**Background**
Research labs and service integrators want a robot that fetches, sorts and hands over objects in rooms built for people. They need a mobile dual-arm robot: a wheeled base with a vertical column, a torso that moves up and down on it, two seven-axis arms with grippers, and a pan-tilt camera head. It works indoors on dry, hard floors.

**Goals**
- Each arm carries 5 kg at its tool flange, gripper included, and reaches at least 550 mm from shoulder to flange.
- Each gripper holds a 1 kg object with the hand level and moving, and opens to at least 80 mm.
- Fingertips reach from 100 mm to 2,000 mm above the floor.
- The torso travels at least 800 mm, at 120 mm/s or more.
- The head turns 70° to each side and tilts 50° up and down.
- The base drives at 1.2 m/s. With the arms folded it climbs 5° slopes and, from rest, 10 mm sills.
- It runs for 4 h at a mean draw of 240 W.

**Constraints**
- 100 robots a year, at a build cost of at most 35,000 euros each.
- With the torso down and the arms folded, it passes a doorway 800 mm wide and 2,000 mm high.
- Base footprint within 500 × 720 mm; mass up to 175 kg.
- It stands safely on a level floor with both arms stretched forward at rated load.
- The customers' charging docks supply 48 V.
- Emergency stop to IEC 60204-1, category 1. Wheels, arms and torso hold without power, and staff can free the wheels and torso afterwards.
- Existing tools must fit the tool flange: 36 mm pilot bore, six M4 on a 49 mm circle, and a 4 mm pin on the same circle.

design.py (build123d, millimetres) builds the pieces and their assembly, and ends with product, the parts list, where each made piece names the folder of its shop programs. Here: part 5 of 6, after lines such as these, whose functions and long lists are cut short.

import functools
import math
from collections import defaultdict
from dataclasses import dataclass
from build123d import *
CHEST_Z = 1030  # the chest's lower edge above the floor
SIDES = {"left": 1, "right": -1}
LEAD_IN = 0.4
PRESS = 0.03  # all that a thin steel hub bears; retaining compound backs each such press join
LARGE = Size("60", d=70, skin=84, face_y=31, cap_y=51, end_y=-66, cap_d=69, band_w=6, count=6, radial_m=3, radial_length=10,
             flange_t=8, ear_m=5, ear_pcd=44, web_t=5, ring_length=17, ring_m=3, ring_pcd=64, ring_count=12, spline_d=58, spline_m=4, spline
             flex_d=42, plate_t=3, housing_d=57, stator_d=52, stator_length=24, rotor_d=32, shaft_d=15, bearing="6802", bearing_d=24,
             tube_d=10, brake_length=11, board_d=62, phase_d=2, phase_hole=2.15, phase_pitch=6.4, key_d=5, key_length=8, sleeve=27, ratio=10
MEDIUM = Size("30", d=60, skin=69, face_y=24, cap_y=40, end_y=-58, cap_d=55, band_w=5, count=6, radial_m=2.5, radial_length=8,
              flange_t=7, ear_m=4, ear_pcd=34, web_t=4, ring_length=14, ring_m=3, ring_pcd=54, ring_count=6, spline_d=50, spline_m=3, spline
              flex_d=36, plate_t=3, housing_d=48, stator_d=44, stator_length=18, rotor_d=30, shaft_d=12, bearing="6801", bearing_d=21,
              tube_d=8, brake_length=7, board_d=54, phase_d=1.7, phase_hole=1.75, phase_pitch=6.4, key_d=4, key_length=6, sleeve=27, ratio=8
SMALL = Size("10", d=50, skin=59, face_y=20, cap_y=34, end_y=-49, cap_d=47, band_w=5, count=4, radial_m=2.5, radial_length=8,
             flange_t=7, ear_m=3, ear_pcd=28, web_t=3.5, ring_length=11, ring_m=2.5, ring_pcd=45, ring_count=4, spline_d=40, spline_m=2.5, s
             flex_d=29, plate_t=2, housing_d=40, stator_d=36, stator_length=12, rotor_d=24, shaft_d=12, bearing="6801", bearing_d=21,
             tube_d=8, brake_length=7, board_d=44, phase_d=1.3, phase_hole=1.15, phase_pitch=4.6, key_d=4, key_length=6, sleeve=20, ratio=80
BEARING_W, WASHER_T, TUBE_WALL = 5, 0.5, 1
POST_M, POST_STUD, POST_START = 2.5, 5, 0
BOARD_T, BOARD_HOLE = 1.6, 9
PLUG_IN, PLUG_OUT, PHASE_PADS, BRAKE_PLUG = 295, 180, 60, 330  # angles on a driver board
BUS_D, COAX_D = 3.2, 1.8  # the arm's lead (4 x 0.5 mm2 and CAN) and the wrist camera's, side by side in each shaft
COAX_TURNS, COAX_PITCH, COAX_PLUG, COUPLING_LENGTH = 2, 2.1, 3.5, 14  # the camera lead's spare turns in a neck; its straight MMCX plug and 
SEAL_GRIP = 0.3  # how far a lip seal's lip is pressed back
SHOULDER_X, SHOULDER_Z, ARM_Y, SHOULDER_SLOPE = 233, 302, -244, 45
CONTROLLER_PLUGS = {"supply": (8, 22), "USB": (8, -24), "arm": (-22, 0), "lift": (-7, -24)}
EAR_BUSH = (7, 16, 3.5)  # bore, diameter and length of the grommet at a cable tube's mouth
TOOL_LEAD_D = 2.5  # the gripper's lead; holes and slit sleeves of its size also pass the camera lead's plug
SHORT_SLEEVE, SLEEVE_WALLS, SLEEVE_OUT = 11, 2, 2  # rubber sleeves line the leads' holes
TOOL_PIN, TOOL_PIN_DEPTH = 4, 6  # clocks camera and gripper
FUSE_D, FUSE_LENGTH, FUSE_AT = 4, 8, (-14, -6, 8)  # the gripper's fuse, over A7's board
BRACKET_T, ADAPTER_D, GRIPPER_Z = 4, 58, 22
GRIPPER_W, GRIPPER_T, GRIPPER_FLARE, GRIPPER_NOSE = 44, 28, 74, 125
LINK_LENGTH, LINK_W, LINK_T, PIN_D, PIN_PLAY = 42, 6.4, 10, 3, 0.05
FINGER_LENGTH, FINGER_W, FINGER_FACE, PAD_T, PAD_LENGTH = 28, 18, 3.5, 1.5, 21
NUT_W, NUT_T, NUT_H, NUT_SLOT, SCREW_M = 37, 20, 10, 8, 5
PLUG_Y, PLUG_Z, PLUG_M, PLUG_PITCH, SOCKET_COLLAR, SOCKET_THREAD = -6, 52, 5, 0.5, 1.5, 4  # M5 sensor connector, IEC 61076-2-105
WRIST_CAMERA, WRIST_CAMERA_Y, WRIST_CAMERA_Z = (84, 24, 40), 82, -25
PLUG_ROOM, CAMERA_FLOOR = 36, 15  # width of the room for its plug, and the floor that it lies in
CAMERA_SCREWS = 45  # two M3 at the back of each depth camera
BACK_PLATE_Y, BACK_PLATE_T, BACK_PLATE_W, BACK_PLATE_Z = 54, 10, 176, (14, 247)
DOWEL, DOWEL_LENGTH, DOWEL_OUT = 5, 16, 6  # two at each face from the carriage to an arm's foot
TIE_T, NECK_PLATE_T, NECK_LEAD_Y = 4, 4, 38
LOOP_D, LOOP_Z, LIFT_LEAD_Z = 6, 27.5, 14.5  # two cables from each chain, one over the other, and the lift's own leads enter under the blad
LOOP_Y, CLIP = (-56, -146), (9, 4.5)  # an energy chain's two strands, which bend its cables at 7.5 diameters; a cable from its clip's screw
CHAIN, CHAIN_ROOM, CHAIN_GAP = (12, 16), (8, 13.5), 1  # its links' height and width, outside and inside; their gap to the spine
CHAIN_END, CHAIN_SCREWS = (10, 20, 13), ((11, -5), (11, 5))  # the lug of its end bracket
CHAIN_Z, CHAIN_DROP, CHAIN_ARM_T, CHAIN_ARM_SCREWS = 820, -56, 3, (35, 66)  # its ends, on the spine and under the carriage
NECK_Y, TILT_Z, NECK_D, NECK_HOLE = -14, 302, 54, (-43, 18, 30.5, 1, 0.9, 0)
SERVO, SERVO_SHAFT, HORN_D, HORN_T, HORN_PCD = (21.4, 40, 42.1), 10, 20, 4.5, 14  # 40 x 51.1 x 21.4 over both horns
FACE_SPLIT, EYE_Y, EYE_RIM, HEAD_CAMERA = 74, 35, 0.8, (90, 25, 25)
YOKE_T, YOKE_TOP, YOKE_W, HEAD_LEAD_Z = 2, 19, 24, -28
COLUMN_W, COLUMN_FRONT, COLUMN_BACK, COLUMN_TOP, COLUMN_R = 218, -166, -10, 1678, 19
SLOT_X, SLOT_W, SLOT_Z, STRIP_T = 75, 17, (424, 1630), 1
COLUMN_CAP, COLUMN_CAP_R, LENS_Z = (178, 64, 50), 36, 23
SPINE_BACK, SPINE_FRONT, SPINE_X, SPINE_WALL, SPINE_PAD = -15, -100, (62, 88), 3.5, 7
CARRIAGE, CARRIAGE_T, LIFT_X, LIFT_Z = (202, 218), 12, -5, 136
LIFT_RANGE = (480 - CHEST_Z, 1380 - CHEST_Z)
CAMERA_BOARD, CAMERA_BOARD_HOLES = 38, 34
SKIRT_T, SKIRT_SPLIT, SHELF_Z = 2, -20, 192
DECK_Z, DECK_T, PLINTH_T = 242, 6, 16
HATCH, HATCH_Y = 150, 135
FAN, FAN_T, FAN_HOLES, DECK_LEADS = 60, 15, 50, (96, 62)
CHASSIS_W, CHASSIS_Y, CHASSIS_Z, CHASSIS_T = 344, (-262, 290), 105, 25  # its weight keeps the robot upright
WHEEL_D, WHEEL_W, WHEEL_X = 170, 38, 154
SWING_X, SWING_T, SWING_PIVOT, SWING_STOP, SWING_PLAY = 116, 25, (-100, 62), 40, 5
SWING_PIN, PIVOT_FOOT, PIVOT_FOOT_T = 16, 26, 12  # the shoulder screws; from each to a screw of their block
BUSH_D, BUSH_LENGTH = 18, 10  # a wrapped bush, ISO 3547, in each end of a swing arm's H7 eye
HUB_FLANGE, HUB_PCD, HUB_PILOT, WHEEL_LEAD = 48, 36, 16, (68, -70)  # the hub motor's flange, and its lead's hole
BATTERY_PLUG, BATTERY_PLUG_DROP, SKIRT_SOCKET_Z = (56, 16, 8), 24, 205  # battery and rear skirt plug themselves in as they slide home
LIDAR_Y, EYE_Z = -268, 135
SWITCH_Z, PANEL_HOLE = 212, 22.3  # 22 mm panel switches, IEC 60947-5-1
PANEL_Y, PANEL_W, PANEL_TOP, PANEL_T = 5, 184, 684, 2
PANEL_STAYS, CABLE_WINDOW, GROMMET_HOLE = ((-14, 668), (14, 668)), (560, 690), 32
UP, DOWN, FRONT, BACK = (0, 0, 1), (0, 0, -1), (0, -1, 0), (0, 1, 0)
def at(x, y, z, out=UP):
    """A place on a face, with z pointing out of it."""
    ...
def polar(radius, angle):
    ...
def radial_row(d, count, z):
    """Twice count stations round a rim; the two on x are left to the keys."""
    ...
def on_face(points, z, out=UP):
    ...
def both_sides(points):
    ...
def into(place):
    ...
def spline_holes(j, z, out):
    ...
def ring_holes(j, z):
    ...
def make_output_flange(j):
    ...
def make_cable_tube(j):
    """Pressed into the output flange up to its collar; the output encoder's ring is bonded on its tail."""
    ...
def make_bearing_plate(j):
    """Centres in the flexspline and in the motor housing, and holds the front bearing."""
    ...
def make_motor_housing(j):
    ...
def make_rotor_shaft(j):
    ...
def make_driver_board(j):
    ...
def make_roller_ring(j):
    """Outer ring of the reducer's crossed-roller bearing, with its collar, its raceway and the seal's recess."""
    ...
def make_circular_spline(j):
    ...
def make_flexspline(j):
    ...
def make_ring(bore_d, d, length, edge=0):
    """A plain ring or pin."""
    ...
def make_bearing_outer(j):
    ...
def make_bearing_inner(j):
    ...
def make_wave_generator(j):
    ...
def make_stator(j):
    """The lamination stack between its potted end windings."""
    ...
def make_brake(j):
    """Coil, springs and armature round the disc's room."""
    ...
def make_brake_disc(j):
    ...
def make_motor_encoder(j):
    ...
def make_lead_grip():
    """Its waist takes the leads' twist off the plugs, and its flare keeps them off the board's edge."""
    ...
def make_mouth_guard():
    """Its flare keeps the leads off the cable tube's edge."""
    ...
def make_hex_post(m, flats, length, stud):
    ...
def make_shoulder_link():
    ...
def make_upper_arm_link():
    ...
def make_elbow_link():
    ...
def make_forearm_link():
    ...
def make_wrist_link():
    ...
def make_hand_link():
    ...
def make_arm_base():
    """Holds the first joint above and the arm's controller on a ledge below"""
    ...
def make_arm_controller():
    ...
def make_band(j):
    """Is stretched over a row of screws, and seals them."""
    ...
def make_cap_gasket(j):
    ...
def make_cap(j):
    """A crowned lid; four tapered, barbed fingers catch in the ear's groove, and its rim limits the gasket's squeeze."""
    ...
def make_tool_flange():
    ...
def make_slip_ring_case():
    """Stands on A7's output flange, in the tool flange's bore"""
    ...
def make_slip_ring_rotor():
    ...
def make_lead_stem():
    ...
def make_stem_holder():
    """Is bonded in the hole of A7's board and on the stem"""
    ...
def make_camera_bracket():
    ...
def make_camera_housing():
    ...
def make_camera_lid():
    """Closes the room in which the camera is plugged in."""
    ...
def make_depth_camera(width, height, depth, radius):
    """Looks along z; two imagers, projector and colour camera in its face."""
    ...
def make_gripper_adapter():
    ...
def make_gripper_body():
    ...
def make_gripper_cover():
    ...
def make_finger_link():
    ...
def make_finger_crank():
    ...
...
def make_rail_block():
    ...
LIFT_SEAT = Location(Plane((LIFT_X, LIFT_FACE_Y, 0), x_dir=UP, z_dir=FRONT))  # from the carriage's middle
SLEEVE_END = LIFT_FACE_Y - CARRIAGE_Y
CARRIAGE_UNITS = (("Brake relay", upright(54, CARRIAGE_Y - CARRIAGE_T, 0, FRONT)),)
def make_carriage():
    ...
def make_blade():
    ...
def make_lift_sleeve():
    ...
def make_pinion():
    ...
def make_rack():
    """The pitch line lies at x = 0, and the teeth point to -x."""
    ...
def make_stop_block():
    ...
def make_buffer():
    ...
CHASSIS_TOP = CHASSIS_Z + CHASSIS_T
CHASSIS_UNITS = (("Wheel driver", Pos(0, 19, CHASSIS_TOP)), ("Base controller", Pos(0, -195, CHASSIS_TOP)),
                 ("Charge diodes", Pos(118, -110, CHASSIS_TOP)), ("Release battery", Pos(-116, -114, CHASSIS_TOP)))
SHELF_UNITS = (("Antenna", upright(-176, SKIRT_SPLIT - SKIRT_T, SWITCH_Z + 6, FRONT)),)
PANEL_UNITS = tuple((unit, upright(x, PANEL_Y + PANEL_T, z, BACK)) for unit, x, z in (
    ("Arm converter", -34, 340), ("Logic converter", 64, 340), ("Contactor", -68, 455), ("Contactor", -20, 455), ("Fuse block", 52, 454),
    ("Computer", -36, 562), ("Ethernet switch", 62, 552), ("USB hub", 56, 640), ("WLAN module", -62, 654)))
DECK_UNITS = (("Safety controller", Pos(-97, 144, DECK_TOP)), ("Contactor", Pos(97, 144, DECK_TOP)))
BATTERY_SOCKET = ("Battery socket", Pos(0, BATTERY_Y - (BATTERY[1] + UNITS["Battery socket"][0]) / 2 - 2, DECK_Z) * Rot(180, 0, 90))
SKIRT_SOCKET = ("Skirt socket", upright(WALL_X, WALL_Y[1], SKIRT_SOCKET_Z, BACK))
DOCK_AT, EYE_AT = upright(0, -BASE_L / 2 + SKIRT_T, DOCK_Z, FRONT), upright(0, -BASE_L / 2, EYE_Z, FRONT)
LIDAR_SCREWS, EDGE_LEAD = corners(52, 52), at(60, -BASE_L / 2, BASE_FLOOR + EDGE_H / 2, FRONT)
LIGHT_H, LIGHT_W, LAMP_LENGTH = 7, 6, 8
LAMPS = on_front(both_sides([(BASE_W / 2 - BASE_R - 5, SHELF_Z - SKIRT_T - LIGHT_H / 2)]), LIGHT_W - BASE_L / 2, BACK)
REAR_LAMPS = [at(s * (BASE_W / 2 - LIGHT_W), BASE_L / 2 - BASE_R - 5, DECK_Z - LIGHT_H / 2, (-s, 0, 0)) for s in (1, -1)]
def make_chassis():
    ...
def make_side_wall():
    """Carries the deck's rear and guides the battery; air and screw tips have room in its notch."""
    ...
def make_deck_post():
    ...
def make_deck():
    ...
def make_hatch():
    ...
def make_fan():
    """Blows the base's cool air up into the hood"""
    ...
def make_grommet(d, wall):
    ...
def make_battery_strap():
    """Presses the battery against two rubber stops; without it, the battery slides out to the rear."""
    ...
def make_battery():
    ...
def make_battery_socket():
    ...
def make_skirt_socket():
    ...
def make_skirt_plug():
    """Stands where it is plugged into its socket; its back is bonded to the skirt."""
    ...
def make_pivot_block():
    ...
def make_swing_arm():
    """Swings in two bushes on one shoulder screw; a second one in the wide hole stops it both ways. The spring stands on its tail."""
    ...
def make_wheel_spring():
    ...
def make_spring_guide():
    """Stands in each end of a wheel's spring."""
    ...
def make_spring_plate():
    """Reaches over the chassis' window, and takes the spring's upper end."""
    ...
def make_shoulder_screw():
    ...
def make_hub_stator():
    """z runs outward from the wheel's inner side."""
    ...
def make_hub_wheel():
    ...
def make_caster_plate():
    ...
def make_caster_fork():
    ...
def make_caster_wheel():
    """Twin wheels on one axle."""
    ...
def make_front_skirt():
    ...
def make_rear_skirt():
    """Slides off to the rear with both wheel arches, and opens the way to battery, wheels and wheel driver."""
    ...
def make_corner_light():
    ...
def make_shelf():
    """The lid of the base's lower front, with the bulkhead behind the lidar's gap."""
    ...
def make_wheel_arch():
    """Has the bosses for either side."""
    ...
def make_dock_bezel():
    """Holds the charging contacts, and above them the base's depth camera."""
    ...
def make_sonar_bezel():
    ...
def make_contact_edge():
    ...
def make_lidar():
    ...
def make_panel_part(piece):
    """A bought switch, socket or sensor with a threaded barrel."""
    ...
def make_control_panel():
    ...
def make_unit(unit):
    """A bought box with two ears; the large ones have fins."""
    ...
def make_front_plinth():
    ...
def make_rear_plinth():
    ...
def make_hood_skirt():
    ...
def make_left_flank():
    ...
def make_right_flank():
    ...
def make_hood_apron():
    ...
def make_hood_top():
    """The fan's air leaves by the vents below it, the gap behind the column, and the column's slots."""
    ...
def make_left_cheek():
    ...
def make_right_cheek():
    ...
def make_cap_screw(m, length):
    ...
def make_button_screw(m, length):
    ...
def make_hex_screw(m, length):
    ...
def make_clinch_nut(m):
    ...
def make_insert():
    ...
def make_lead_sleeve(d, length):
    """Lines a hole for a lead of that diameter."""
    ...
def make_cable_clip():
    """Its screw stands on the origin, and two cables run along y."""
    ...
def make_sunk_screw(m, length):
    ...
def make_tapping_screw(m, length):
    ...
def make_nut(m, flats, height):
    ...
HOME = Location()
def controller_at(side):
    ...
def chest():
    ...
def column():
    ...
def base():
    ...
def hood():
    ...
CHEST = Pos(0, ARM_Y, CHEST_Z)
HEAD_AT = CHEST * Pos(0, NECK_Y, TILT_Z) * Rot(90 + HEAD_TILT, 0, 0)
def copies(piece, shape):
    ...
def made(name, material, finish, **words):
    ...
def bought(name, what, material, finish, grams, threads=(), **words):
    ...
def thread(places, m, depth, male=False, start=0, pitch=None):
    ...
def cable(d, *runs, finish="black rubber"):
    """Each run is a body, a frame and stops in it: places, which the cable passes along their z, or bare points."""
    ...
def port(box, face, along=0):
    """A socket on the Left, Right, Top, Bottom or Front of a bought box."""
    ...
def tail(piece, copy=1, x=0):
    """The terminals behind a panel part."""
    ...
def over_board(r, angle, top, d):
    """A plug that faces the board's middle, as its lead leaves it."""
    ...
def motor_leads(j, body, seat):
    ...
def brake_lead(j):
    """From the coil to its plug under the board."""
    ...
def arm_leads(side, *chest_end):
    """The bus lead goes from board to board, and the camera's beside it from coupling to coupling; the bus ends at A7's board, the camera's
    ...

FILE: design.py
def chain_run(x):
    """The hanging loop between an energy chain's two ends."""
    (fixed, moving), half = LOOP_Y, CHAIN_END[1] / 2
    low = CHAIN_Z - half - LIFT_RANGE[1] / 2
    return (("base", HOME, at(x, fixed, CHAIN_Z - half, DOWN), at(x, fixed, low, DOWN), at(x, (fixed + moving) / 2, low - (fixed - moving) / 2, FRONT), at(x, moving, low)),
            ("chest", Pos(0, 0, CHEST_Z), at(x, moving, CHAIN_DROP - half)))


def under_blade(x, z):
    """From the column, through a slot, into the chest."""
    return at(x, COLUMN_FRONT - ARM_Y, z, FRONT), at(x, BACK_PLATE_Y, z, FRONT)


def lift_loop(side, lane, hood_end, chest_end):
    """From the hood round the column's corner, through an energy chain beside the spine, and under a blade into the chest; lane 0 is the inner one."""
    x, (fixed, moving), bend = side * (SPINE_X[1] + CHAIN_MIDDLE + (lane - 0.5) * (LOOP_D + 0.4)), LOOP_Y, 3 * LOOP_D
    entry, rising, crest, slot = CABLE_WINDOW[1] - 28, fixed + 2 * bend, CHAIN_Z + CHAIN_END[1] / 2, LOOP_Z - lane * LOOP_D
    reach = moving - COLUMN_FRONT + (1 - lane) * LOOP_D
    cable(LOOP_D, ("base", HOME, *hood_end, at(x + 2 * side, 12, entry, FRONT), at(x, rising, entry + 28), at(x, rising, crest), at(x, fixed + bend, crest + bend, FRONT), at(x, fixed, crest, DOWN)),
          *chain_run(x), ("chest", Pos(0, 0, CHEST_Z), at(x, moving, CHAIN_DROP + CHAIN_END[1] / 2), at(side * SLOT_X, COLUMN_FRONT + reach, slot - reach)),
          ("chest", CHEST, *under_blade(side * SLOT_X, slot), *chest_end))


def wiring():
    converter, logic, arm_relay, wheel_relay, fuses, computer, switch, hub, wlan = PANEL_UNITS
    (wheels, pilot, diodes, standby), (chest_hub, terminals, head_supply, servos), (voice, cameras) = CHASSIS_UNITS, BACK_PLATE_UNITS, TIE_UNITS
    (safety, main_relay), (height,), (antenna,), (brake_relay,) = DECK_UNITS, FOOT_UNITS, SHELF_UNITS, CARRIAGE_UNITS
    fixed = lambda d, *stops: cable(d, ("base", HOME, *stops))
    inside = lambda d, *stops: cable(d, ("chest", CHEST, *stops))
    grommet = lambda k, s=1: at(*(Vector(s * DECK_LEADS[0], DECK_LEADS[1], DECK_TOP - DECK_T / 2) + Vector(polar(8.5, 360 * k / 7))))
    socket = lambda side, plug: CHEST.inverse() * controller_at(side) * at(*CONTROLLER_PLUGS[plug], BOARD_T)
    pole = lambda x: port(BATTERY_SOCKET, "R", -x)
    skirt_plug = lambda s, along: SKIRT_SOCKET[1] * at(-s * 9, along, 13, (-s, 0, 0))
    axle = lambda s: at(s * (SWING_X + 5), 0, WHEEL_D / 2, (-s, 0, 0))
    lamp = lambda k: LAMPS[k] * Pos(0, 0, LAMP_LENGTH)
    roof = lambda s: [at(x, CAP_Y + s * (MAST_T / 2 - CAMERA_PARTS[2] - 1.6), COLUMN_TOP + LENS_Z, (1, 0, 0)) for x in (CAMERA_SOCKET[0] / 2, CAMERA_BOARD / 2)]
    shaft = lambda s: (at(CAP_LEAD[0], CAP_LEAD[1] + 2 * s, COLUMN_TOP - 5, DOWN), (60, -120 + 2 * s, 1657), (94 - 2 * s, -102, 1657), at(102, -70, 1655 - 2 * s, BACK),
                       at(102, -29 - 2 * s, 1610, DOWN), at(102, -29 - 2 * s, 665, DOWN), at(102, 12, 640 - 2 * s, BACK))
    nape = lambda x: [("neck", CHEST, at(x, NECK_Y + 22, NECK_Z + 18, DOWN)), ("chest", CHEST, at(x, NECK_LEAD_Y - 14, NECK_Z + 7, BACK), at(x, NECK_LEAD_Y, NECK_Z - 6, DOWN))]
    pan_port = lambda s: at(s * SERVO[0] / 2, NECK_Y + 16, BACK_PLATE_Z[1] - SERVO[2] / 2, (s, 0, 0))
    lift_plug = lambda plug, d: Pos(0, -ARM_Y, LIFT_Z) * LIFT_SEAT * over_board(LARGE.plug_r, plug, LARGE.board_z + BOARD_T, d)
    # 48 V
    fixed(6, port(BATTERY_SOCKET, "B", 8), (76, 54, 214), grommet(0), (82, 46, 378), into(port(fuses, "B", -24)))
    fixed(6, port(BATTERY_SOCKET, "B", -4), grommet(3), (66, 46, 378), into(port(fuses, "B", -8)))
    fixed(6, port(fuses, "F", -30), into(port(main_relay, "F", 12)))
    fixed(5, port(main_relay, "F", -12), (-14, 110, 440), into(port(arm_relay, "F", -8)))
    fixed(5, port(main_relay, "F"), into(port(wheel_relay, "F", 8)))
    fixed(5, port(arm_relay, "B", 8), into(port(converter, "T", 40)))
    fixed(5, port(wheel_relay, "F", -8), (40, 74, 346), into(grommet(4)), (72, 42, 200), into(port(wheels, "F", 48)))
    fixed(4, port(fuses, "B", -16), into(port(logic, "T", -4)))
    for side, s in SIDES.items():
        x, y = s * WHEEL_LEAD[0], WHEEL_LEAD[1]
        cable(5, (f"{side} swing arm", HOME, axle(s), axle(s) * Pos(0, 0, 26)),
              ("base", HOME, at(x, y + 26, CHASSIS_Z - 26, FRONT), at(x, y, CHASSIS_Z), at(x, y, CHASSIS_TOP), into(port(wheels, "B", x))))
    fixed(4, tail("Charge socket"), (138, 22, 208), at(118, -14, 166, (0, -1, -0.5)), into(port(diodes, "T", 4)))
    fixed(4, port(diodes, "T", -14), (96, -20, 168), (44, 6, 208), into(pole(12)))
    fixed(3, tail("Charging contact", 1), at(-22, -248, 98), (-24, -244, 166), at(6, -212, 180, (1, 0.3, 0)), (94, -190, 176), into(port(diodes, "B", -6)))
    fixed(3, tail("Charging contact", 2), at(22, -248, 98), (20, -244, 166), at(50, -218, 180, (1, 0.3, 0)), (108, -198, 176), into(port(diodes, "B", 8)))
    # The rear skirt, to its plug and on from the socket
    fixed(3, tail("Main switch"), (164, 194, 212), (160, 236, 212), into(skirt_plug(1, 9)))
    fixed(4, tail("Stop button", 1), at(14, 260.5, SWITCH_Z, (1, 0, 0)), into(skirt_plug(-1, 9)))
    fixed(3, tail("Ultrasonic sensor", 1), (162, 220, 150), (166, 280, 190), into(skirt_plug(1, -9)))
    fixed(3, tail("Ultrasonic sensor", 2), (162, 220, 176), (166, 280, 200), into(skirt_plug(1, 0)))
    for copy, along in ((3, -15), (4, -11)):
        z = SKIRT_SOCKET_Z + along
        fixed(3, tail("Ultrasonic sensor", copy), at(-160, 200, tail("Ultrasonic sensor", copy).position.Z, BACK), at(-160, 278, z, BACK), at(-140, 298, z, (1, 0, 0)), into(skirt_plug(-1, along)))
    fixed(2, REAR_LAMPS[0] * Pos(0, 0, LAMP_LENGTH), at(175, 264, 234, BACK), (168, 290, 224), into(skirt_plug(1, 14)))
    fixed(2, REAR_LAMPS[1] * Pos(0, 0, LAMP_LENGTH), at(-164, 276, 232, BACK), *(at(x, 298, 230, (1, 0, 0)) for x in (-140, 60)), into(skirt_plug(-1, 15)))
    fixed(3, port(SKIRT_SOCKET, "L"), (162, 240, 207), (128, 74, 209), (64, 36, 214), into(pole(24)))
    fixed(3, port(SKIRT_SOCKET, "L", -8), (156, 164, 197), (148, 98, 180), into(port(pilot, "R", 24)))
    fixed(3, port(SKIRT_SOCKET, "L", 8), (164, 256, 226), (136, 84, 228), grommet(1), (48, 84, 264), into(port(safety, "R", -38)))
    # The stop circuit
    fixed(3, port(fuses, "F", 30), into(port(safety, "R", -20)))
    fixed(4, tail("Stop button", 2), (36, 60, 640), (40, 100, 470), into(port(safety, "R", 6)))
    fixed(3, tail("Start button"), (50, 100, 450), into(port(safety, "R", 18)))
    fixed(2.5, into(EDGE_LEAD), into(EDGE_LEAD * Pos(0, 0, -SHORT_SLEEVE)), (90, -270, 124), (92, -242, 144), (-18, -20, 184), grommet(5, -1), into(port(safety, "B", -6)))
    fixed(3, port(safety, "B", 6), into(grommet(0, -1)), into(port(wheels, "F", -60)))
    fixed(3, port(safety, "R", 30), into(port(main_relay, "L")))
    fixed(3, port(safety, "F"), into(port(arm_relay, "F", 12)))
    fixed(3, port(safety, "F", 9), into(port(wheel_relay, "F", 16)))
    fixed(3, port(safety, "F", -9), (-88, 72, 484), into(port(computer, "B", 44)))
    # Brake release
    fixed(2.5, port(pilot, "L", 24), at(-80, -186, 152, FRONT), (-94, -198, 150), into(port(standby, "B", 8)))
    fixed(3, port(standby, "T", 14), (-100, 10, 176), grommet(3, -1), (-76, 84, 350), (-10, 84, 470), into(tail("Release button", 1, -6)))
    fixed(2.5, tail("Release button", 1, 6), into(tail("Release button", 2, -6)))
    fixed(3, tail("Release button", 1), (0, 88, 470), (-70, 78, 344), into(grommet(2, -1)), into(port(wheels, "F", -44)))
    fixed(2.5, tail("Release button", 2, 6), into(port(fuses, "F", -24)))
    # 12 V and data
    fixed(4, port(logic, "T", 20), into(port(fuses, "B", 8)))
    fixed(4, port(fuses, "T", 30), (34, 44, 520), into(port(computer, "L", -32)))
    fixed(3, port(fuses, "T", -26), into(port(switch, "B", -16)))
    fixed(3, port(fuses, "F", -18), (74, 56, 560), into(port(hub, "F", -8)))
    fixed(2.5, at(0, HATCH_Y - FAN / 2, DECK_TOP + FAN_T, FRONT), (30, 84, 340), into(port(fuses, "F", 18)))
    fixed(3, port(fuses, "F", -6), (84, 62, 380), into(grommet(5)), (88, 32, 212), (50, -88, 170), into(port(pilot, "T", 32)))
    fixed(4, port(switch, "L", -32), (112, 32, 446), into(grommet(6)), (96, 34, 214), (62, -114, 164), into(port(pilot, "T", 56)))
    fixed(4, port(switch, "F", -16), into(port(computer, "L", -48)))
    fixed(4, tail("Ethernet port"), (-22, 74, 496), into(port(switch, "B", 16)))
    fixed(4, tail("HDMI port"), (-36, 66, 488), into(port(computer, "B")))
    fixed(3, tail("USB port", 1), into(port(computer, "B", -40)))
    fixed(3, tail("USB port", 2), into(port(computer, "L", -40)))
    fixed(3, port(computer, "L", 48), into(port(hub, "F", 8)))
    fixed(3, port(computer, "T", 8), into(port(wlan, "F", -16)))
    fixed(3, *roof(1), *shaft(1), (91, 43, 638), into(port(hub, "F", -22)))
    fixed(3, *roof(-1), *shaft(-1), (88, 46, 642), into(port(hub, "F", -16)))
    fixed(3, port(height, "B"), (70, -122, 274), at(104, -80, 272, BACK), at(104, -29, 320), at(104, -29, 570), at(104, 12, 600, BACK), (80, 44, 620), into(port(hub, "F")))
    fixed(3, port(pilot, "T", 16), into(port(wheels, "B", 16)))
    fixed(3, at(0, LIDAR_Y + 10, SHELF_Z, DOWN), into(port(pilot, "B")))
    fixed(3, EYE_AT * at(0, 0, -HEAD_CAMERA[2], DOWN), into(port(pilot, "B", -8)))
    fixed(3, into(antenna[1]), (-150, -8, 200), into(port(pilot, "T", -56)))
    fixed(2.5, lamp(0), into(port(pilot, "R", -24)))
    fixed(2.5, lamp(1), into(port(pilot, "L", -24)))
    # Chest and head
    for s in (1, -1):
        cable(CHAIN[0], *chain_run(s * (SPINE_X[1] + CHAIN_MIDDLE)), finish="black plastic")
    lift_loop(-1, 0, [port(converter, "R", 50), at(-114, 48, 410), (-100, 44, 560)], [(-66, 14, 60), into(port(terminals, "T"))])
    lift_loop(-1, 1, [port(converter, "R", 40), at(-118, 38, 406), (-106, 38, 560)], [(-70, 6, 56), into(port(terminals, "T", -9))])
    lift_loop(1, 0, [port(hub, "F", 20), (62, 56, 660)], [(40, 2, 40), into(port(chest_hub, "F", -12))])
    lift_loop(1, 1, [port(fuses, "L", 20), at(110, 32, 498), at(106, 38, 630)], [(72, 8, 56), into(port(terminals, "B", -8))])
    inside(5, socket("left", "supply"), into(port(terminals, "B")))
    inside(5, socket("right", "supply"), (-62, 24, 136), into(port(terminals, "T", 10)))
    inside(4, lift_plug(PLUG_IN, 4), (-24, 94, 104), *under_blade(-SLOT_X, LIFT_LEAD_Z), (-46, 4, 58), into(port(terminals, "F")))
    inside(2.5, lift_plug(PLUG_OUT, 2.5), (20, 96, 126), (58, 96, 30), *under_blade(SLOT_X - 2, LIFT_LEAD_Z), (10, -8, 70), into(socket("right", "lift")))
    inside(3, port(terminals, "L"), (-64, -34, 78), into(port(chest_hub, "F", 14)))
    inside(3, port(terminals, "F", 8), at(0, 10, 129), into(port(head_supply, "F")))
    inside(3, port(head_supply, "R"), into(port(servos, "L")))
    inside(3, port(cameras, "R"), at(0, -52, 116, BACK), (-8, -10, 70), into(port(chest_hub, "F", -18)))
    inside(3, socket("left", "USB"), into(port(chest_hub, "R", -44)))
    inside(3, socket("right", "USB"), into(port(chest_hub, "R", 44)))
    inside(3, port(voice, "R"), (28, -6, 50), into(port(chest_hub, "F")))
    inside(3, port(chest_hub, "F", 7), (6, 10, 130), into(port(servos, "L", -8)))
    inside(2.5, pan_port(1), into(port(servos, "B")))
    cable(2.5, ("neck", CHEST, at(-3, NECK_Y + SERVO[0] / 2, TILT_Z - 8, BACK)), *nape(-3), ("chest", CHEST, (-26, 16, 226), into(pan_port(-1))))
    cable(3, ("head", HEAD_AT, at(0, EYE_Y, EYE_BACK, DOWN), at(0, EYE_Y, -10, DOWN), at(0, 17, HEAD_LEAD_Z, FRONT), at(0, 9, HEAD_LEAD_Z, FRONT)), *nape(2), ("chest", CHEST, (-6, 12, 130), into(port(chest_hub, "F", -5))))
    carriage, (coil_end, *plug_end) = Pos(0, 0, CHEST_Z + LIFT_Z), brake_lead(LARGE)
    past_board = lambda angle, under: [at(*polar(LARGE.d / 2 - 1, angle), z) for z in (LARGE.board_z - under, SLEEVE_END + CARRIAGE_T)]
    motor_leads(LARGE, "chest", carriage * LIFT_SEAT)
    cable(1.2, ("chest", carriage * LIFT_SEAT, coil_end, *past_board(BRAKE_PLUG - 8, 0)), ("chest", carriage, into(port(brake_relay, "L", 4))))
    cable(1.2, ("chest", carriage * LIFT_SEAT, *map(into, plug_end[::-1]), *past_board(BRAKE_PLUG, 4.5)), ("chest", carriage, (20, -148.5, 27), into(port(brake_relay, "L", 10))))
    cable(2.5, ("chest", carriage, port(brake_relay, "B", 7)), ("chest", CHEST, (63, 93, 34), *under_blade(SLOT_X + 2, LIFT_LEAD_Z), (48, -4, 60), into(port(terminals, "F", -10))))
    for side, s in SIDES.items():
        arm_leads(side, port(cameras, "R", -s * 20), at(s * 24, -54, 113, (s * 0.4, 1, 0)), (s * 50, -8, 120))


def arm_move(side, *angles):
    return {f"{side} A{k}": angle for k, angle in enumerate(angles, 1)}


def ring_threads(j):
    return thread(ring_holes(j, j.ring_length), j.ring_m, 9) + thread(radial_row(j.d, j.count, j.row), j.radial_m, (j.d - j.spline_d) / 2)


def post_threads(m, length, stud):
    return thread([HOME], m, stud, True) + thread([at(0, 0, length)], m, 3 * m)


ALLOY, HARD_ALLOY, SHEET, STEEL, NYLON = "aluminium 6061-T6", "aluminium 7075-T6", "aluminium 5052-H32", "mild steel S235", "PA12"
WHITE, BLACK, BARE = "#f1f1ed paint", "black anodised", "aluminium"

if __name__ == "__main__":
    base()
    column()
    hood()
    chest()
    wiring()
    assembly = Compound(children=[
        *copies("Output flange 60", make_output_flange(LARGE)),  # Output flange 60
        *copies("Cable tube 60", make_cable_tube(LARGE)),  # Cable tube 60
        *copies("Bearing plate 60", make_bearing_plate(LARGE)),  # Bearing plate 60
        *copies("Motor housing 60", make_motor_housing(LARGE)),  # Motor housing 60
        *copies("Rotor shaft 60", make_rotor_shaft(LARGE)),  # Rotor shaft 60
        *copies("Driver board 60", make_driver_board(LARGE)),  # Driver board 60
        *copies("Band 60", make_band(LARGE)),  # Band 60
        *copies("Cap 60", make_cap(LARGE)),  # Cap 60
        *copies("Cap gasket 60", make_cap_gasket(LARGE)),  # Cap gasket 60
        *copies("Roller ring 60", make_roller_ring(LARGE)),  # Roller ring 60
        *copies("Circular spline 60", make_circular_spline(LARGE)),  # Circular spline 60
        *copies("Flexspline 60", make_flexspline(LARGE)),  # Flexspline 60
        *copies("Wave generator 60", make_wave_generator(LARGE)),  # Wave generator 60
        *copies("Stator 60", make_stator(LARGE)),  # Stator 60
        *copies("Rotor 60", make_ring(LARGE.rotor_seat, LARGE.rotor_d, LARGE.stator_length - 3, 0.3)),  # Rotor 60
        *copies("Brake 60", make_brake(LARGE)),  # Brake 60
        *copies("Brake disc 60", make_brake_disc(LARGE)),  # Brake disc 60
        *copies("Lip seal 60", make_ring(LARGE.spline_d - 2 * SEAL_GRIP, LARGE.spline_d + 4, 2.5)),  # Lip seal 60
        *copies("Bearing 6802 outer", make_bearing_outer(LARGE)),  # Bearing 6802 outer
        *copies("Bearing 6802 inner", make_bearing_inner(LARGE)),  # Bearing 6802 inner
        *copies("Wave washer 6802", make_ring(LARGE.bearing_d - 3, LARGE.bearing_d - 0.2, WASHER_T)),  # Wave washer 6802
        *copies("Motor encoder ring 15", make_motor_encoder(LARGE)),  # Motor encoder ring 15
        *copies("Output encoder ring 10", make_ring(LARGE.tube_d, LARGE.tube_d + 9, 1.5)),  # Output encoder ring 10
        *copies("Board post 16", make_hex_post(POST_M, 4, LARGE.post_length, POST_STUD)),  # Board post 16
        *copies("Output flange 30", make_output_flange(MEDIUM)),  # Output flange 30
        *copies("Cable tube 30", make_cable_tube(MEDIUM)),  # Cable tube 30
        *copies("Bearing plate 30", make_bearing_plate(MEDIUM)),  # Bearing plate 30
        *copies("Motor housing 30", make_motor_housing(MEDIUM)),  # Motor housing 30
        *copies("Rotor shaft 30", make_rotor_shaft(MEDIUM)),  # Rotor shaft 30
        *copies("Driver board 30", make_driver_board(MEDIUM)),  # Driver board 30
        *copies("Band 30", make_band(MEDIUM)),  # Band 30
        *copies("Cap 30", make_cap(MEDIUM)),  # Cap 30
        *copies("Cap gasket 30", make_cap_gasket(MEDIUM)),  # Cap gasket 30
        *copies("Roller ring 30", make_roller_ring(MEDIUM)),  # Roller ring 30
        *copies("Circular spline 30", make_circular_spline(MEDIUM)),  # Circular spline 30
        *copies("Flexspline 30", make_flexspline(MEDIUM)),  # Flexspline 30
        *copies("Wave generator 30", make_wave_generator(MEDIUM)),  # Wave generator 30
        *copies("Stator 30", make_stator(MEDIUM)),  # Stator 30
        *copies("Rotor 30", make_ring(MEDIUM.rotor_seat, MEDIUM.rotor_d, MEDIUM.stator_length - 3, 0.3)),  # Rotor 30
        *copies("Brake 30", make_brake(MEDIUM)),  # Brake 30
        *copies("Brake disc 30", make_brake_disc(MEDIUM)),  # Brake disc 30
        *copies("Lip seal 30", make_ring(MEDIUM.spline_d - 2 * SEAL_GRIP, MEDIUM.spline_d + 4, 2.5)),  # Lip seal 30
        *copies("Bearing 6801 outer", make_bearing_outer(MEDIUM)),  # Bearing 6801 outer
        *copies("Bearing 6801 inner", make_bearing_inner(MEDIUM)),  # Bearing 6801 inner
        *copies("Wave washer 6801", make_ring(MEDIUM.bearing_d - 3, MEDIUM.bearing_d - 0.2, WASHER_T)),  # Wave washer 6801
        *copies("Motor encoder ring 12", make_motor_encoder(MEDIUM)),  # Motor encoder ring 12
        *copies("Output encoder ring 8", make_ring(MEDIUM.tube_d, MEDIUM.tube_d + 9, 1.5)),  # Output encoder ring 8
        *copies("Board post 12", make_hex_post(POST_M, 4, MEDIUM.post_length, POST_STUD)),  # Board post 12
        *copies("Output flange 10", make_output_flange(SMALL)),  # Output flange 10
        *copies("Cable tube 10", make_cable_tube(SMALL)),  # Cable tube 10
        *copies("Bearing plate 10", make_bearing_plate(SMALL)),  # Bearing plate 10
        *copies("Motor housing 10", make_motor_housing(SMALL)),  # Motor housing 10
        *copies("Rotor shaft 10", make_rotor_shaft(SMALL)),  # Rotor shaft 10
        *copies("Driver board 10", make_driver_board(SMALL)),  # Driver board 10
        *copies("Band 10", make_band(SMALL)),  # Band 10
        *copies("Cap 10", make_cap(SMALL)),  # Cap 10
        *copies("Cap gasket 10", make_cap_gasket(SMALL)),  # Cap gasket 10
        *copies("Roller ring 10", make_roller_ring(SMALL)),  # Roller ring 10
        *copies("Circular spline 10", make_circular_spline(SMALL)),  # Circular spline 10
        *copies("Flexspline 10", make_flexspline(SMALL)),  # Flexspline 10
        *copies("Wave generator 10", make_wave_generator(SMALL)),  # Wave generator 10
        *copies("Stator 10", make_stator(SMALL)),  # Stator 10
        *copies("Rotor 10", make_ring(SMALL.rotor_seat, SMALL.rotor_d, SMALL.stator_length - 3, 0.3)),  # Rotor 10
        *copies("Brake 10", make_brake(SMALL)),  # Brake 10
        *copies("Brake disc 10", make_brake_disc(SMALL)),  # Brake disc 10
        *copies("Lip seal 10", make_ring(SMALL.spline_d - 2 * SEAL_GRIP, SMALL.spline_d + 4, 2.5)),  # Lip seal 10
        *copies("Shoulder link", make_shoulder_link()),  # Shoulder link
        *copies("Upper arm link", make_upper_arm_link()),  # Upper arm link
        *copies("Elbow link", make_elbow_link()),  # Elbow link
        *copies("Forearm link", make_forearm_link()),  # Forearm link
        *copies("Wrist link", make_wrist_link()),  # Wrist link
        *copies("Hand link", make_hand_link()),  # Hand link
        *copies("Arm base", make_arm_base()),  # Arm base
        *copies("Arm controller", make_arm_controller()),  # Arm controller
        *copies("Tool flange", make_tool_flange()),  # Tool flange
        *copies("Camera housing", make_camera_housing()),  # Camera housing
        *copies("Camera lid", make_camera_lid()),  # Camera lid
        *copies("Gripper adapter", make_gripper_adapter()),  # Gripper adapter
        *copies("Back plate", make_back_plate()),  # Back plate
        *copies("Arm seat", make_arm_seat()),  # Arm seat
        *copies("Chest tie", make_chest_tie()),  # Chest tie
        *copies("Neck plate", make_neck_plate()),  # Neck plate
        *copies("Column foot", make_column_foot()),  # Column foot
        *copies("Camera mast", make_camera_mast()),  # Camera mast
        *copies("Carriage", make_carriage()),  # Carriage
        *copies("Lift sleeve", make_lift_sleeve()),  # Lift sleeve
        *copies("Stop block", make_stop_block()),  # Stop block
        *copies("Camera bracket", make_camera_bracket()),  # Camera bracket
        *copies("Gripper body", make_gripper_body()),  # Gripper body
        *copies("Gripper cover", make_gripper_cover()),  # Gripper cover
        *copies("Blade", make_blade()),  # Blade
        *copies("Finger link", make_finger_link()),  # Finger link
        *copies("Finger crank", make_finger_crank()),  # Finger crank
        *copies("Finger", make_finger()),  # Finger
        *copies("Finger pad", make_finger_pad()),  # Finger pad
        *copies("Slot strip", make_slot_strip()),  # Slot strip
        *copies("Gripper nut", make_gripper_nut()),  # Gripper nut
        *copies("Chest front", make_chest_front()),  # Chest front
        *copies("Chest back", make_chest_back()),  # Chest back
        *copies("Hood skirt", make_hood_skirt()),  # Hood skirt
        *copies("Hood top", make_hood_top()),  # Hood top
        *copies("Head dome", make_head_dome()),  # Head dome
        *copies("Column cap", make_column_cap()),  # Column cap
        *copies("Wheel arch", make_wheel_arch()),  # Wheel arch
        *copies("Hood apron", make_hood_apron()),  # Hood apron
        *copies("Left flank", make_left_flank()),  # Left flank
        *copies("Right flank", make_right_flank()),  # Right flank
        *copies("Left cheek", make_left_cheek()),  # Left cheek
        *copies("Right cheek", make_right_cheek()),  # Right cheek
        *copies("Chest floor", make_chest_floor()),  # Chest floor
        *copies("Head face", make_head_face()),  # Head face
        *copies("Neck", make_neck()),  # Neck
        *copies("Dock bezel", make_dock_bezel()),  # Dock bezel
        *copies("Sonar bezel", make_sonar_bezel()),  # Sonar bezel

        *copies("Shoulder ring", make_shoulder_ring()),  # Shoulder ring
        *copies("Corner light", make_corner_light()),  # Corner light
        *copies("Head yoke", make_head_yoke()),  # Head yoke
        *copies("Spine", make_spine()),  # Spine
        *copies("Top plate", make_top_plate()),  # Top plate
        *copies("Column front", make_column_front()),  # Column front
        *copies("Column back", make_column_back()),  # Column back
        *copies("Front skirt", make_front_skirt()),  # Front skirt
        *copies("Rear skirt", make_rear_skirt()),  # Rear skirt
        *copies("Shelf", make_shelf()),  # Shelf
        *copies("Chassis", make_chassis()),  # Chassis
        *copies("Deck", make_deck()),  # Deck
        *copies("Hatch", make_hatch()),  # Hatch
        *copies("Side wall", make_side_wall()),  # Side wall
        *copies("Pivot block", make_pivot_block()),  # Pivot block
        *copies("Battery strap", make_battery_strap()),  # Battery strap
        *copies("Control panel", make_control_panel()),  # Control panel
        *copies("Deck post", make_deck_post()),  # Deck post
        *copies("Swing arm", make_swing_arm()),  # Swing arm
        *copies("Wheel spring", make_wheel_spring()),  # Wheel spring
        *copies("Spring guide", make_spring_guide()),  # Spring guide
        *copies("Spring plate", make_spring_plate()),  # Spring plate
        *copies("Chain arm", make_chain_arm()),  # Chain arm
        *copies("Stiffener", make_stiffener()),  # Stiffener
        *copies("Service cover", make_service_cover()),  # Service cover
        *copies("Pinion", make_pinion()),  # Pinion
        *copies("Rack", make_rack()),  # Rack
        *copies("Front plinth", make_front_plinth()),  # Front plinth
        *copies("Rear plinth", make_rear_plinth()),  # Rear plinth
        *copies("Depth camera", make_depth_camera(*HEAD_CAMERA, HEAD_CAMERA[1] / 2)),  # Depth camera
        *copies("Wrist camera", make_depth_camera(WRIST_CAMERA[0] - 4.4, WRIST_CAMERA[1] - 4.4, WRIST_CAMERA[2] - CAMERA_FLOOR, 7)),  # Wrist camera
        *copies("Board camera", make_board_camera()),  # Board camera
        *copies("Gripper motor", make_gripper_motor()),  # Gripper motor
        *copies("Gripper screw", make_ring(0, SCREW_M, 52, 0.4)),  # Gripper screw
        *copies("Gripper socket", make_gripper_socket()),  # Gripper socket
        *copies("Gripper plug", make_plug()),  # Gripper plug
        *copies("Pin 3x18", make_ring(0, PIN_D, FINGER_W, 0.3)),  # Pin 3x18
        *copies("Pin 3x28", make_ring(0, PIN_D, GRIPPER_T, 0.3)),  # Pin 3x28
        *copies("Pin 4x16", make_ring(0, TOOL_PIN, BRACKET_T + 2 * TOOL_PIN_DEPTH, 0.4)),  # Pin 4x16
        *copies("Pin 5x16", make_ring(0, DOWEL, DOWEL_LENGTH, 0.5)),  # Pin 5x16
        *copies("Key 4x6", make_ring(0, SMALL.key_d, SMALL.key_length, 0.3)),  # Key 4x6
        *copies("Key 5x8", make_ring(0, LARGE.key_d, LARGE.key_length, 0.4)),  # Key 5x8
        *copies("Insert", make_insert()),  # Insert
        *copies("Clinch nut M3", make_clinch_nut(3)),  # Clinch nut M3
        *copies("Clinch nut M4", make_clinch_nut(4)),  # Clinch nut M4
        *copies("Lead sleeve 2.5x11", make_lead_sleeve(2.5, 11)),  # Lead sleeve 2.5x11
        *copies("Lead sleeve 2.5x20", make_lead_sleeve(TOOL_LEAD_D, SMALL.sleeve)),  # Lead sleeve 2.5x20
        *copies("Lead sleeve 2.5x27", make_lead_sleeve(TOOL_LEAD_D, LARGE.sleeve)),  # Lead sleeve 2.5x27
        *copies("Lead sleeve 3.2x20", make_lead_sleeve(BUS_D, SMALL.sleeve)),  # Lead sleeve 3.2x20
        *copies("Lead sleeve 3.2x27", make_lead_sleeve(BUS_D, LARGE.sleeve)),  # Lead sleeve 3.2x27
        *copies("Lead sleeve 5x25", make_lead_sleeve(5, 25)),  # Lead sleeve 5x25
        *copies("Ear grommet", make_ring(*EAR_BUSH)),  # Ear grommet
        *copies("Lead grip", make_lead_grip()),  # Lead grip
        *copies("Mouth guard", make_mouth_guard()),  # Mouth guard
        *copies("Tool fuse", make_ring(0, FUSE_D, FUSE_LENGTH, 0.5)),  # Tool fuse
        *copies("Coax coupling", make_ring(0, COAX_PLUG, COUPLING_LENGTH, 0.5)),  # Coax coupling
        *copies("Slip ring case", make_slip_ring_case()),  # Slip ring case
        *copies("Slip ring rotor", make_slip_ring_rotor()),  # Slip ring rotor
        *copies("Lead stem", make_lead_stem()),  # Lead stem
        *copies("Stem holder", make_stem_holder()),  # Stem holder
        *copies("Motor plug", make_motor_plug()),  # Motor plug
        *copies("Cover pad", make_cover_pad()),  # Cover pad
        *copies("Chain end", make_chain_end()),  # Chain end
        *copies("Cable clip", make_cable_clip()),  # Cable clip
        *copies("Fan", make_fan()),  # Fan
        *copies("Corner lamp", make_ring(0, 6, LAMP_LENGTH, 0.3)),  # Corner lamp
        *copies("Servo case", make_servo_case()),  # Servo case
        *copies("Servo horn", make_servo_horn()),  # Servo horn
        *copies("Rail", make_rail()),  # Rail
        *copies("Rail block", make_rail_block()),  # Rail block
        *copies("Buffer", make_buffer()),  # Buffer
        *copies("Hub stator", make_hub_stator()),  # Hub stator
        *copies("Hub wheel", make_hub_wheel()),  # Hub wheel
        *copies("Caster plate", make_caster_plate()),  # Caster plate
        *copies("Caster fork", make_caster_fork()),  # Caster fork
        *copies("Caster wheel", make_caster_wheel()),  # Caster wheel
        *copies("Battery", make_battery()),  # Battery
        *copies("Lidar", make_lidar()),  # Lidar
        *copies("Contact edge", make_contact_edge()),  # Contact edge
        *copies("Grommet", make_grommet(GROMMET_HOLE, DECK_T)),  # Grommet
        *copies("Shelf post", make_hex_post(4, 7, SHELF_Z - SKIRT_T - CHASSIS_TOP, 6)),  # Shelf post
        *copies("Panel post", make_hex_post(4, 7, PANEL_Y - SPINE_BACK, 6)),  # Panel post
        *copies("Computer", make_unit("Computer")),  # Computer
        *copies("Ethernet switch", make_unit("Ethernet switch")),  # Ethernet switch
        *copies("Arm converter", make_unit("Arm converter")),  # Arm converter
        *copies("Logic converter", make_unit("Logic converter")),  # Logic converter
        *copies("Contactor", make_unit("Contactor")),  # Contactor
        *copies("Fuse block", make_unit("Fuse block")),  # Fuse block
        *copies("USB hub", make_unit("USB hub")),  # USB hub
        *copies("WLAN module", make_unit("WLAN module")),  # WLAN module
        *copies("Wheel driver", make_unit("Wheel driver")),  # Wheel driver
        *copies("Base controller", make_unit("Base controller")),  # Base controller
        *copies("Voice module", make_unit("Voice module")),  # Voice module
        *copies("Terminal block", make_unit("Terminal block")),  # Terminal block
        *copies("Antenna", make_unit("Antenna")),  # Antenna
        *copies("Chest hub", make_unit("Chest hub")),  # Chest hub
        *copies("Servo adapter", make_unit("Servo adapter")),  # Servo adapter
        *copies("Height sensor", make_unit("Height sensor")),  # Height sensor
        *copies("Safety controller", make_unit("Safety controller")),  # Safety controller
        *copies("Head converter", make_unit("Head converter")),  # Head converter
        *copies("Camera link", make_unit("Camera link")),  # Camera link
        *copies("Charge diodes", make_unit("Charge diodes")),  # Charge diodes
        *copies("Release battery", make_unit("Release battery")),  # Release battery
        *copies("Brake relay", make_unit("Brake relay")),  # Brake relay
        *copies("Battery socket", make_battery_socket()),  # Battery socket
        *copies("Skirt socket", make_skirt_socket()),  # Skirt socket
        *copies("Skirt plug", make_skirt_plug()),  # Skirt plug
        *copies("Stop button", make_panel_part("Stop button")),  # Stop button
        *copies("Main switch", make_panel_part("Main switch")),  # Main switch
        *copies("Start button", make_panel_part("Start button")),  # Start button
        *copies("Release button", make_panel_part("Release button")),  # Release button
        *copies("Charge socket", make_panel_part("Charge socket")),  # Charge socket
        *copies("Ethernet port", make_panel_part("Ethernet port")),  # Ethernet port
        *copies("HDMI port", make_panel_part("HDMI port")),  # HDMI port
        *copies("USB port", make_panel_part("USB port")),  # USB port
        *copies("Charging contact", make_panel_part("Charging contact")),  # Charging contact
        *copies("Ultrasonic sensor", make_panel_part("Ultrasonic sensor")),  # Ultrasonic sensor
        *copies("Ring nut M22", make_nut(22, 26, 3)),  # Ring nut M22
        *copies("Ring nut M12", make_nut(12, 15, 3)),  # Ring nut M12
        *copies("Pivot bush", make_ring(SWING_PIN + PRESS, BUSH_D + PRESS, BUSH_LENGTH, LEAD_IN)),  # Pivot bush
        *copies("Shoulder screw", make_shoulder_screw()),  # Shoulder screw
        *copies("Button screw M2.5x6", make_button_screw(2.5, 6)),  # Button screw M2.5x6
        *copies("Button screw M3x10", make_button_screw(3, 10)),  # Button screw M3x10
        *copies("Button screw M3x16", make_button_screw(3, 16)),  # Button screw M3x16
        *copies("Button screw M3x20", make_button_screw(3, 20)),  # Button screw M3x20
        *copies("Button screw M3x6", make_button_screw(3, 6)),  # Button screw M3x6
        *copies("Button screw M3x8", make_button_screw(3, 8)),  # Button screw M3x8
        *copies("Button screw M4x10", make_button_screw(4, 10)),  # Button screw M4x10
        *copies("Button screw M4x12", make_button_screw(4, 12)),  # Button screw M4x12
        *copies("Button screw M4x6", make_button_screw(4, 6)),  # Button screw M4x6
        *copies("Button screw M4x8", make_button_screw(4, 8)),  # Button screw M4x8
        *copies("Button screw M5x12", make_button_screw(5, 12)),  # Button screw M5x12
        *copies("Button screw M5x16", make_button_screw(5, 16)),  # Button screw M5x16
        *copies("Button screw M5x6", make_button_screw(5, 6)),  # Button screw M5x6
        *copies("Button screw M5x8", make_button_screw(5, 8)),  # Button screw M5x8
        *copies("Button screw M6x20", make_button_screw(6, 20)),  # Button screw M6x20
        *copies("Button screw M8x16", make_button_screw(8, 16)),  # Button screw M8x16
        *copies("Button screw M8x20", make_button_screw(8, 20)),  # Button screw M8x20
        *copies("Cap screw M2.5x10", make_cap_screw(2.5, 10)),  # Cap screw M2.5x10
        *copies("Cap screw M2.5x12", make_cap_screw(2.5, 12)),  # Cap screw M2.5x12
        *copies("Cap screw M2.5x8", make_cap_screw(2.5, 8)),  # Cap screw M2.5x8
        *copies("Cap screw M3x10", make_cap_screw(3, 10)),  # Cap screw M3x10
        *copies("Cap screw M3x12", make_cap_screw(3, 12)),  # Cap screw M3x12
        *copies("Cap screw M3x16", make_cap_screw(3, 16)),  # Cap screw M3x16
        *copies("Cap screw M4x12", make_cap_screw(4, 12)),  # Cap screw M4x12
        *copies("Cap screw M4x20", make_cap_screw(4, 20)),  # Cap screw M4x20
        *copies("Cap screw M4x25", make_cap_screw(4, 25)),  # Cap screw M4x25
        *copies("Cap screw M5x12", make_cap_screw(5, 12)),  # Cap screw M5x12
        *copies("Cap screw M5x16", make_cap_screw(5, 16)),  # Cap screw M5x16
        *copies("Cap screw M5x20", make_cap_screw(5, 20)),  # Cap screw M5x20
        *copies("Cap screw M6x16", make_cap_screw(6, 16)),  # Cap screw M6x16
        *copies("Cap screw M6x35", make_cap_screw(6, 35)),  # Cap screw M6x35
        *copies("Cap screw M8x25", make_cap_screw(8, 25)),  # Cap screw M8x25
        *copies("Cap screw M8x30", make_cap_screw(8, 30)),  # Cap screw M8x30
        *copies("Cap screw M8x35", make_cap_screw(8, 35)),  # Cap screw M8x35
        *copies("Hex screw M6x12", make_hex_screw(6, 12)),  # Hex screw M6x12
        *copies("Sunk screw M2.5x8", make_sunk_screw(2.5, 8)),  # Sunk screw M2.5x8
        *copies("Sunk screw M3x10", make_sunk_screw(3, 10)),  # Sunk screw M3x10
        *copies("Sunk screw M3x12", make_sunk_screw(3, 12)),  # Sunk screw M3x12
        *copies("Sunk screw M4x10", make_sunk_screw(4, 10)),  # Sunk screw M4x10
        *copies("Sunk screw M5x16", make_sunk_screw(5, 16)),  # Sunk screw M5x16
        *copies("Tapping screw 2.9x8", make_tapping_screw(2.9, 8)),  # Tapping screw 2.9x8
        *copies("Tapping screw 2.9x9.5", make_tapping_screw(2.9, 9.5)),  # Tapping screw 2.9x9.5
    ])

    product = {
        "name": "Dual-arm lift robot",
        "yearly": 100,
        "pieces": {
            **made("Output flange 60", HARD_ALLOY, BARE),
            **made("Cable tube 60", "stainless steel 303", "stainless steel"),
            **made("Bearing plate 60", HARD_ALLOY, BARE),
            **made("Motor housing 60", ALLOY, BARE),
            **made("Rotor shaft 60", "alloy steel 42CrMo4", "steel"),
            **made("Driver board 60", "FR4", "green plastic"),
            **made("Band 60", "silicone", "black rubber"),
            **made("Cap 60", NYLON, "#26282b paint"),
            **made("Cap gasket 60", "foam", "black rubber"),
            **bought("Roller ring 60", "strain wave reducer with crossed-roller bearing, collar and two keyways, 70 mm, 100:1, 60 N m", "steel", "steel", 145, ring_threads(LARGE)),
            **bought("Circular spline 60", "strain wave reducer with crossed-roller bearing, collar and two keyways, 70 mm, 100:1, 60 N m", "steel", "blackened steel", 160, thread(spline_holes(LARGE, 0, DOWN), LARGE.spline_m, 9)),
            **bought("Flexspline 60", "strain wave reducer with crossed-roller bearing, collar and two keyways, 70 mm, 100:1, 60 N m", "steel", "steel", 44),
            **bought("Wave generator 60", "strain wave reducer with crossed-roller bearing, collar and two keyways, 70 mm, 100:1, 60 N m", "steel", "steel", 65),
            **bought("Stator 60", "frameless brushless motor 52 mm, 24 V 250 W, 0.8 N m at 3000 rpm", "steel", "copper", 165),
            **bought("Rotor 60", "frameless brushless motor 52 mm, 24 V 250 W, 0.8 N m at 3000 rpm", "steel", "blackened steel", 91),
            **bought("Brake 60", "spring-applied brake 24 V 5 W, 0.8 N m, hub bore 14.5 H7", "steel", "blackened steel", 90),
            **bought("Brake disc 60", "spring-applied brake 24 V 5 W, 0.8 N m, hub bore 14.5 H7", "steel", "steel", 16),
            **bought("Lip seal 60", "lip seal 58x62x2.5 NBR", "rubber NBR", "black rubber", 1),
            "Bearing 6802 outer": {"bought": "BEARING 6802"},
            "Bearing 6802 inner": {"bought": "BEARING 6802"},
            **bought("Wave washer 6802", "wave washer 21x23.8x0.25 for a 24 mm bore, four waves, 1.0 high free, 24 N at the 0.5 fitted, drawn flat", "spring steel", "steel", 0.3),
            **bought("Motor encoder ring 15", "magnetic encoder ring 25 mm on a hub, two poles, bonded NdFeB, bore 14", "steel", "dark grey plastic", 8),
            **bought("Output encoder ring 10", "magnetic absolute encoder ring 19 mm on a hub, two poles, bonded NdFeB, bore 10", "steel", "dark grey plastic", 2),
            **bought("Board post 16", "hexagon spacer M2.5x16, male-female", "brass", "brass", 1.3, post_threads(POST_M, LARGE.post_length, POST_STUD)),
            **made("Output flange 30", HARD_ALLOY, BARE),
            **made("Cable tube 30", "stainless steel 303", "stainless steel"),
            **made("Bearing plate 30", HARD_ALLOY, BARE),
            **made("Motor housing 30", ALLOY, BARE),
            **made("Rotor shaft 30", "alloy steel 42CrMo4", "steel"),
            **made("Driver board 30", "FR4", "green plastic"),
            **made("Band 30", "silicone", "black rubber"),
            **made("Cap 30", NYLON, "#26282b paint"),
            **made("Cap gasket 30", "foam", "black rubber"),
            **bought("Roller ring 30", "strain wave reducer with crossed-roller bearing, collar and two keyways, 60 mm, 80:1, 30 N m", "steel", "steel", 85, ring_threads(MEDIUM)),
            **bought("Circular spline 30", "strain wave reducer with crossed-roller bearing, collar and two keyways, 60 mm, 80:1, 30 N m", "steel", "blackened steel", 100, thread(spline_holes(MEDIUM, 0, DOWN), MEDIUM.spline_m, 9)),
            **bought("Flexspline 30", "strain wave reducer with crossed-roller bearing, collar and two keyways, 60 mm, 80:1, 30 N m", "steel", "steel", 32),
            **bought("Wave generator 30", "strain wave reducer with crossed-roller bearing, collar and two keyways, 60 mm, 80:1, 30 N m", "steel", "steel", 40),
            **bought("Stator 30", "frameless brushless motor 44 mm, 24 V 160 W, 0.5 N m at 3000 rpm", "steel", "copper", 82),
            **bought("Rotor 30", "frameless brushless motor 44 mm, 24 V 160 W, 0.5 N m at 3000 rpm", "steel", "blackened steel", 62),
            **bought("Brake 30", "spring-applied brake 24 V 4 W, 0.5 N m, hub bore 11.5 H7", "steel", "blackened steel", 42),
            **bought("Brake disc 30", "spring-applied brake 24 V 4 W, 0.5 N m, hub bore 11.5 H7", "steel", "steel", 10),
            **bought("Lip seal 30", "lip seal 50x54x2.5 NBR", "rubber NBR", "black rubber", 1),
            "Bearing 6801 outer": {"bought": "BEARING 6801"},
            "Bearing 6801 inner": {"bought": "BEARING 6801"},
            **bought("Wave washer 6801", "wave washer 18x20.8x0.2 for a 21 mm bore, four waves, 1.0 high free, 19 N at the 0.5 fitted, drawn flat", "spring steel", "steel", 0.3),
            **bought("Motor encoder ring 12", "magnetic encoder ring 23 mm on a hub, two poles, bonded NdFeB, bore 11", "steel", "dark grey plastic", 7),
            **bought("Output encoder ring 8", "magnetic absolute encoder ring 17 mm on a hub, two poles, bonded NdFeB, bore 8", "steel", "dark grey plastic", 2),
            **bought("Board post 12", "hexagon spacer M2.5x12, male-female", "brass", "brass", 1.3, post_threads(POST_M, MEDIUM.post_length, POST_STUD)),
            **made("Output flange 10", HARD_ALLOY, BARE),
            **made("Cable tube 10", "stainless steel 303", "stainless steel"),
            **made("Bearing plate 10", HARD_ALLOY, BARE),
            **made("Motor housing 10", ALLOY, BARE),
            **made("Rotor shaft 10", "alloy steel 42CrMo4", "steel"),
            **made("Driver board 10", "FR4", "green plastic"),
            **made("Band 10", "silicone", "black rubber"),
            **made("Cap 10", NYLON, "#26282b paint"),
            **made("Cap gasket 10", "foam", "black rubber"),
            **bought("Roller ring 10", "strain wave reducer with crossed-roller bearing, collar and two keyways, 50 mm, 80:1, 10 N m", "steel", "steel", 50, ring_threads(SMALL)),
            **bought("Circular spline 10", "strain wave reducer with crossed-roller bearing, collar and two keyways, 50 mm, 80:1, 10 N m", "steel", "blackened steel", 55, thread(spline_holes(SMALL, 0, DOWN), SMALL.spline_m, 9)),
            **bought("Flexspline 10", "strain wave reducer with crossed-roller bearing, collar and two keyways, 50 mm, 80:1, 10 N m", "steel", "steel", 23),
            **bought("Wave generator 10", "strain wave reducer with crossed-roller bearing, collar and two keyways, 50 mm, 80:1, 10 N m", "steel", "steel", 18),
            **bought("Stator 10", "frameless brushless motor 36 mm, 24 V 55 W, 0.18 N m at 3000 rpm", "steel", "copper", 37),
            **bought("Rotor 10", "frameless brushless motor 36 mm, 24 V 55 W, 0.18 N m at 3000 rpm", "steel", "blackened steel", 20),
            **bought("Brake 10", "spring-applied brake 24 V 3 W, 0.23 N m, hub bore 11.5 H7", "steel", "blackened steel", 26),
            **bought("Brake disc 10", "spring-applied brake 24 V 3 W, 0.23 N m, hub bore 11.5 H7", "steel", "steel", 6),
            **bought("Lip seal 10", "lip seal 40x44x2.5 NBR", "rubber NBR", "black rubber", 1),
            **made("Shoulder link", "aluminium A356", WHITE),
            **made("Upper arm link", "aluminium A356", WHITE),
            **made("Elbow link", "aluminium A356", WHITE),
            **made("Forearm link", "aluminium A356", WHITE),
            **made("Wrist link", "aluminium A356", WHITE),
            **made("Hand link", "aluminium A356", WHITE),
            **made("Arm base", ALLOY, WHITE),
            **made("Arm controller", "FR4", "green plastic"),
            **made("Tool flange", ALLOY, BARE),
            **made("Lead stem", "stainless steel 304", "stainless steel"),
            **made("Stem holder", NYLON, "#1c1d1f plastic"),
            **made("Camera housing", ALLOY, BARE),
            **made("Camera lid", SHEET, "black paint"),
            **made("Gripper adapter", ALLOY, BARE),
            **made("Back plate", ALLOY, BARE),
            **made("Arm seat", ALLOY, BARE),
            **made("Chest tie", ALLOY, BARE),
            **made("Neck plate", ALLOY, BARE),
            **made("Column foot", ALLOY, BARE),
            **made("Camera mast", ALLOY, BARE),
            **made("Carriage", ALLOY, BARE),
            **made("Lift sleeve", ALLOY, BARE),
            **made("Stop block", ALLOY, BARE),
            **made("Camera bracket", ALLOY, BLACK),
            **made("Gripper body", ALLOY, BLACK),
            **made("Gripper cover", ALLOY, BLACK),
            **made("Blade", ALLOY, BLACK),
            **made("Finger link", HARD_ALLOY, BLACK),
            **made("Finger crank", HARD_ALLOY, BLACK),
            **made("Finger", HARD_ALLOY, BLACK),
            **made("Finger pad", "rubber NBR", "black rubber"),
            **made("Slot strip", "rubber EPDM", "black rubber"),
            **made("Gripper nut", "brass C360", "brass"),
            **made("Chest front", "ABS", WHITE),
            **made("Chest back", "ABS", WHITE),
            **made("Hood skirt", "ABS", WHITE),
            **made("Hood top", "ABS", WHITE),
            **made("Head dome", NYLON, WHITE),
            **made("Column cap", NYLON, WHITE),
            **made("Wheel arch", NYLON, WHITE),
            **made("Hood apron", NYLON, WHITE),
            **made("Left flank", NYLON, WHITE),
            **made("Right flank", NYLON, WHITE),
            **made("Left cheek", NYLON, WHITE),
            **made("Right cheek", NYLON, WHITE),
            **made("Chest floor", NYLON, "#1c1d1f plastic"),
            **made("Head face", NYLON, "#1c1d1f plastic"),
            **made("Neck", NYLON, "#1c1d1f plastic"),
            **made("Dock bezel", NYLON, "#1c1d1f plastic"),
            **made("Sonar bezel", NYLON, "grey plastic"),
            **made("Shoulder ring", NYLON, "#e0522a paint"),
            **made("Corner light", "acrylic", "#dcecff plastic"),
            **made("Head yoke", SHEET, BLACK),
            **made("Spine", "aluminium 6063-T6", BLACK),
            **made("Top plate", ALLOY, WHITE),
            **made("Column front", SHEET, WHITE),
            **made("Column back", SHEET, WHITE),
            **made("Front skirt", "steel DC01", WHITE),
            **made("Rear skirt", "steel DC01", WHITE),
            **made("Shelf", "steel DC01", WHITE),
            **made("Chassis", STEEL, "dark grey paint"),
            **made("Deck", STEEL, "dark grey paint"),
            **made("Hatch", STEEL, "dark grey paint"),
            **made("Side wall", STEEL, "dark grey paint"),
            **made("Pivot block", STEEL, "dark grey paint"),
            **made("Battery strap", STEEL, "dark grey paint"),
            **made("Control panel", STEEL, "dark grey paint"),
            **made("Deck post", "free-cutting steel 11SMnPb30", "zinc steel"),
            **made("Swing arm", HARD_ALLOY, BARE),
            **made("Wheel spring", "spring steel", "zinc steel"),
            **made("Spring guide", NYLON, "#1c1d1f plastic"),
            **made("Spring plate", STEEL, "dark grey paint"),
            **made("Chain arm", ALLOY, BLACK),
            **made("Stiffener", "aluminium 6063-T6", BARE),
            **made("Service cover", ALLOY, WHITE),
            **made("Pinion", "steel C45", "blackened steel"),
            **made("Rack", "steel C45", "blackened steel"),
            **made("Front plinth", "ABS", "white plastic"),
            **made("Rear plinth", "ABS", "white plastic"),
            **bought("Depth camera", "depth camera 90x25x25, USB 5 V 3 W", "aluminium", "#2e3033 plastic", 72, thread(on_face(both_sides([(CAMERA_SCREWS / 2, 0)]), 0, DOWN), 3, 7)),
            **bought("Wrist camera", "depth camera module with glass face, GMSL2 link and supply on one MMCX socket, 12 V 3 W", "aluminium", "black plastic", 45, thread(on_face(both_sides([(CAMERA_SCREWS / 2, 0)]), 0, DOWN), 3, 7)),
            **bought("Board camera", "board camera 38x38, 2 MP, 120 degrees, USB 5 V 1 W", "FR4", "black plastic", 14),
            **bought("Gripper motor", "servo gearmotor with M5 lead screw and CAN driver, 24 V 20 W", "steel", "steel", 70),
            **bought("Gripper screw", "servo gearmotor with M5 lead screw and CAN driver, 24 V 20 W", "stainless steel", "stainless steel", 8, thread([at(0, 0, 52)], SCREW_M, 40, True)),
            **bought("Gripper socket", "M5 sensor socket with wires, 4 poles", "brass", "chrome", 2,
                     thread([HOME, at(0, 0, SOCKET_COLLAR, DOWN)], PLUG_M, SOCKET_THREAD, True, pitch=PLUG_PITCH)),
            **bought("Gripper plug", "angled M5 sensor plug with lead, 4 poles, 1 A", "brass", "chrome", 8, thread([at(0, 0, SOCKET_COLLAR, DOWN)], PLUG_M, SOCKET_THREAD + 1, pitch=PLUG_PITCH)),
            "Pin 3x18": {"bought": "ISO2338 3x18"},
            "Pin 3x28": {"bought": "ISO2338 3x28"},
            "Pin 4x16": {"bought": "ISO2338 4x16"},
            "Pin 5x16": {"bought": "ISO2338 5x16"},
            "Key 4x6": {"bought": "ISO2338 4x6"},
            "Key 5x8": {"bought": "ISO2338 5x8"},
            "Insert": {"bought": "INSERT M3x4"},
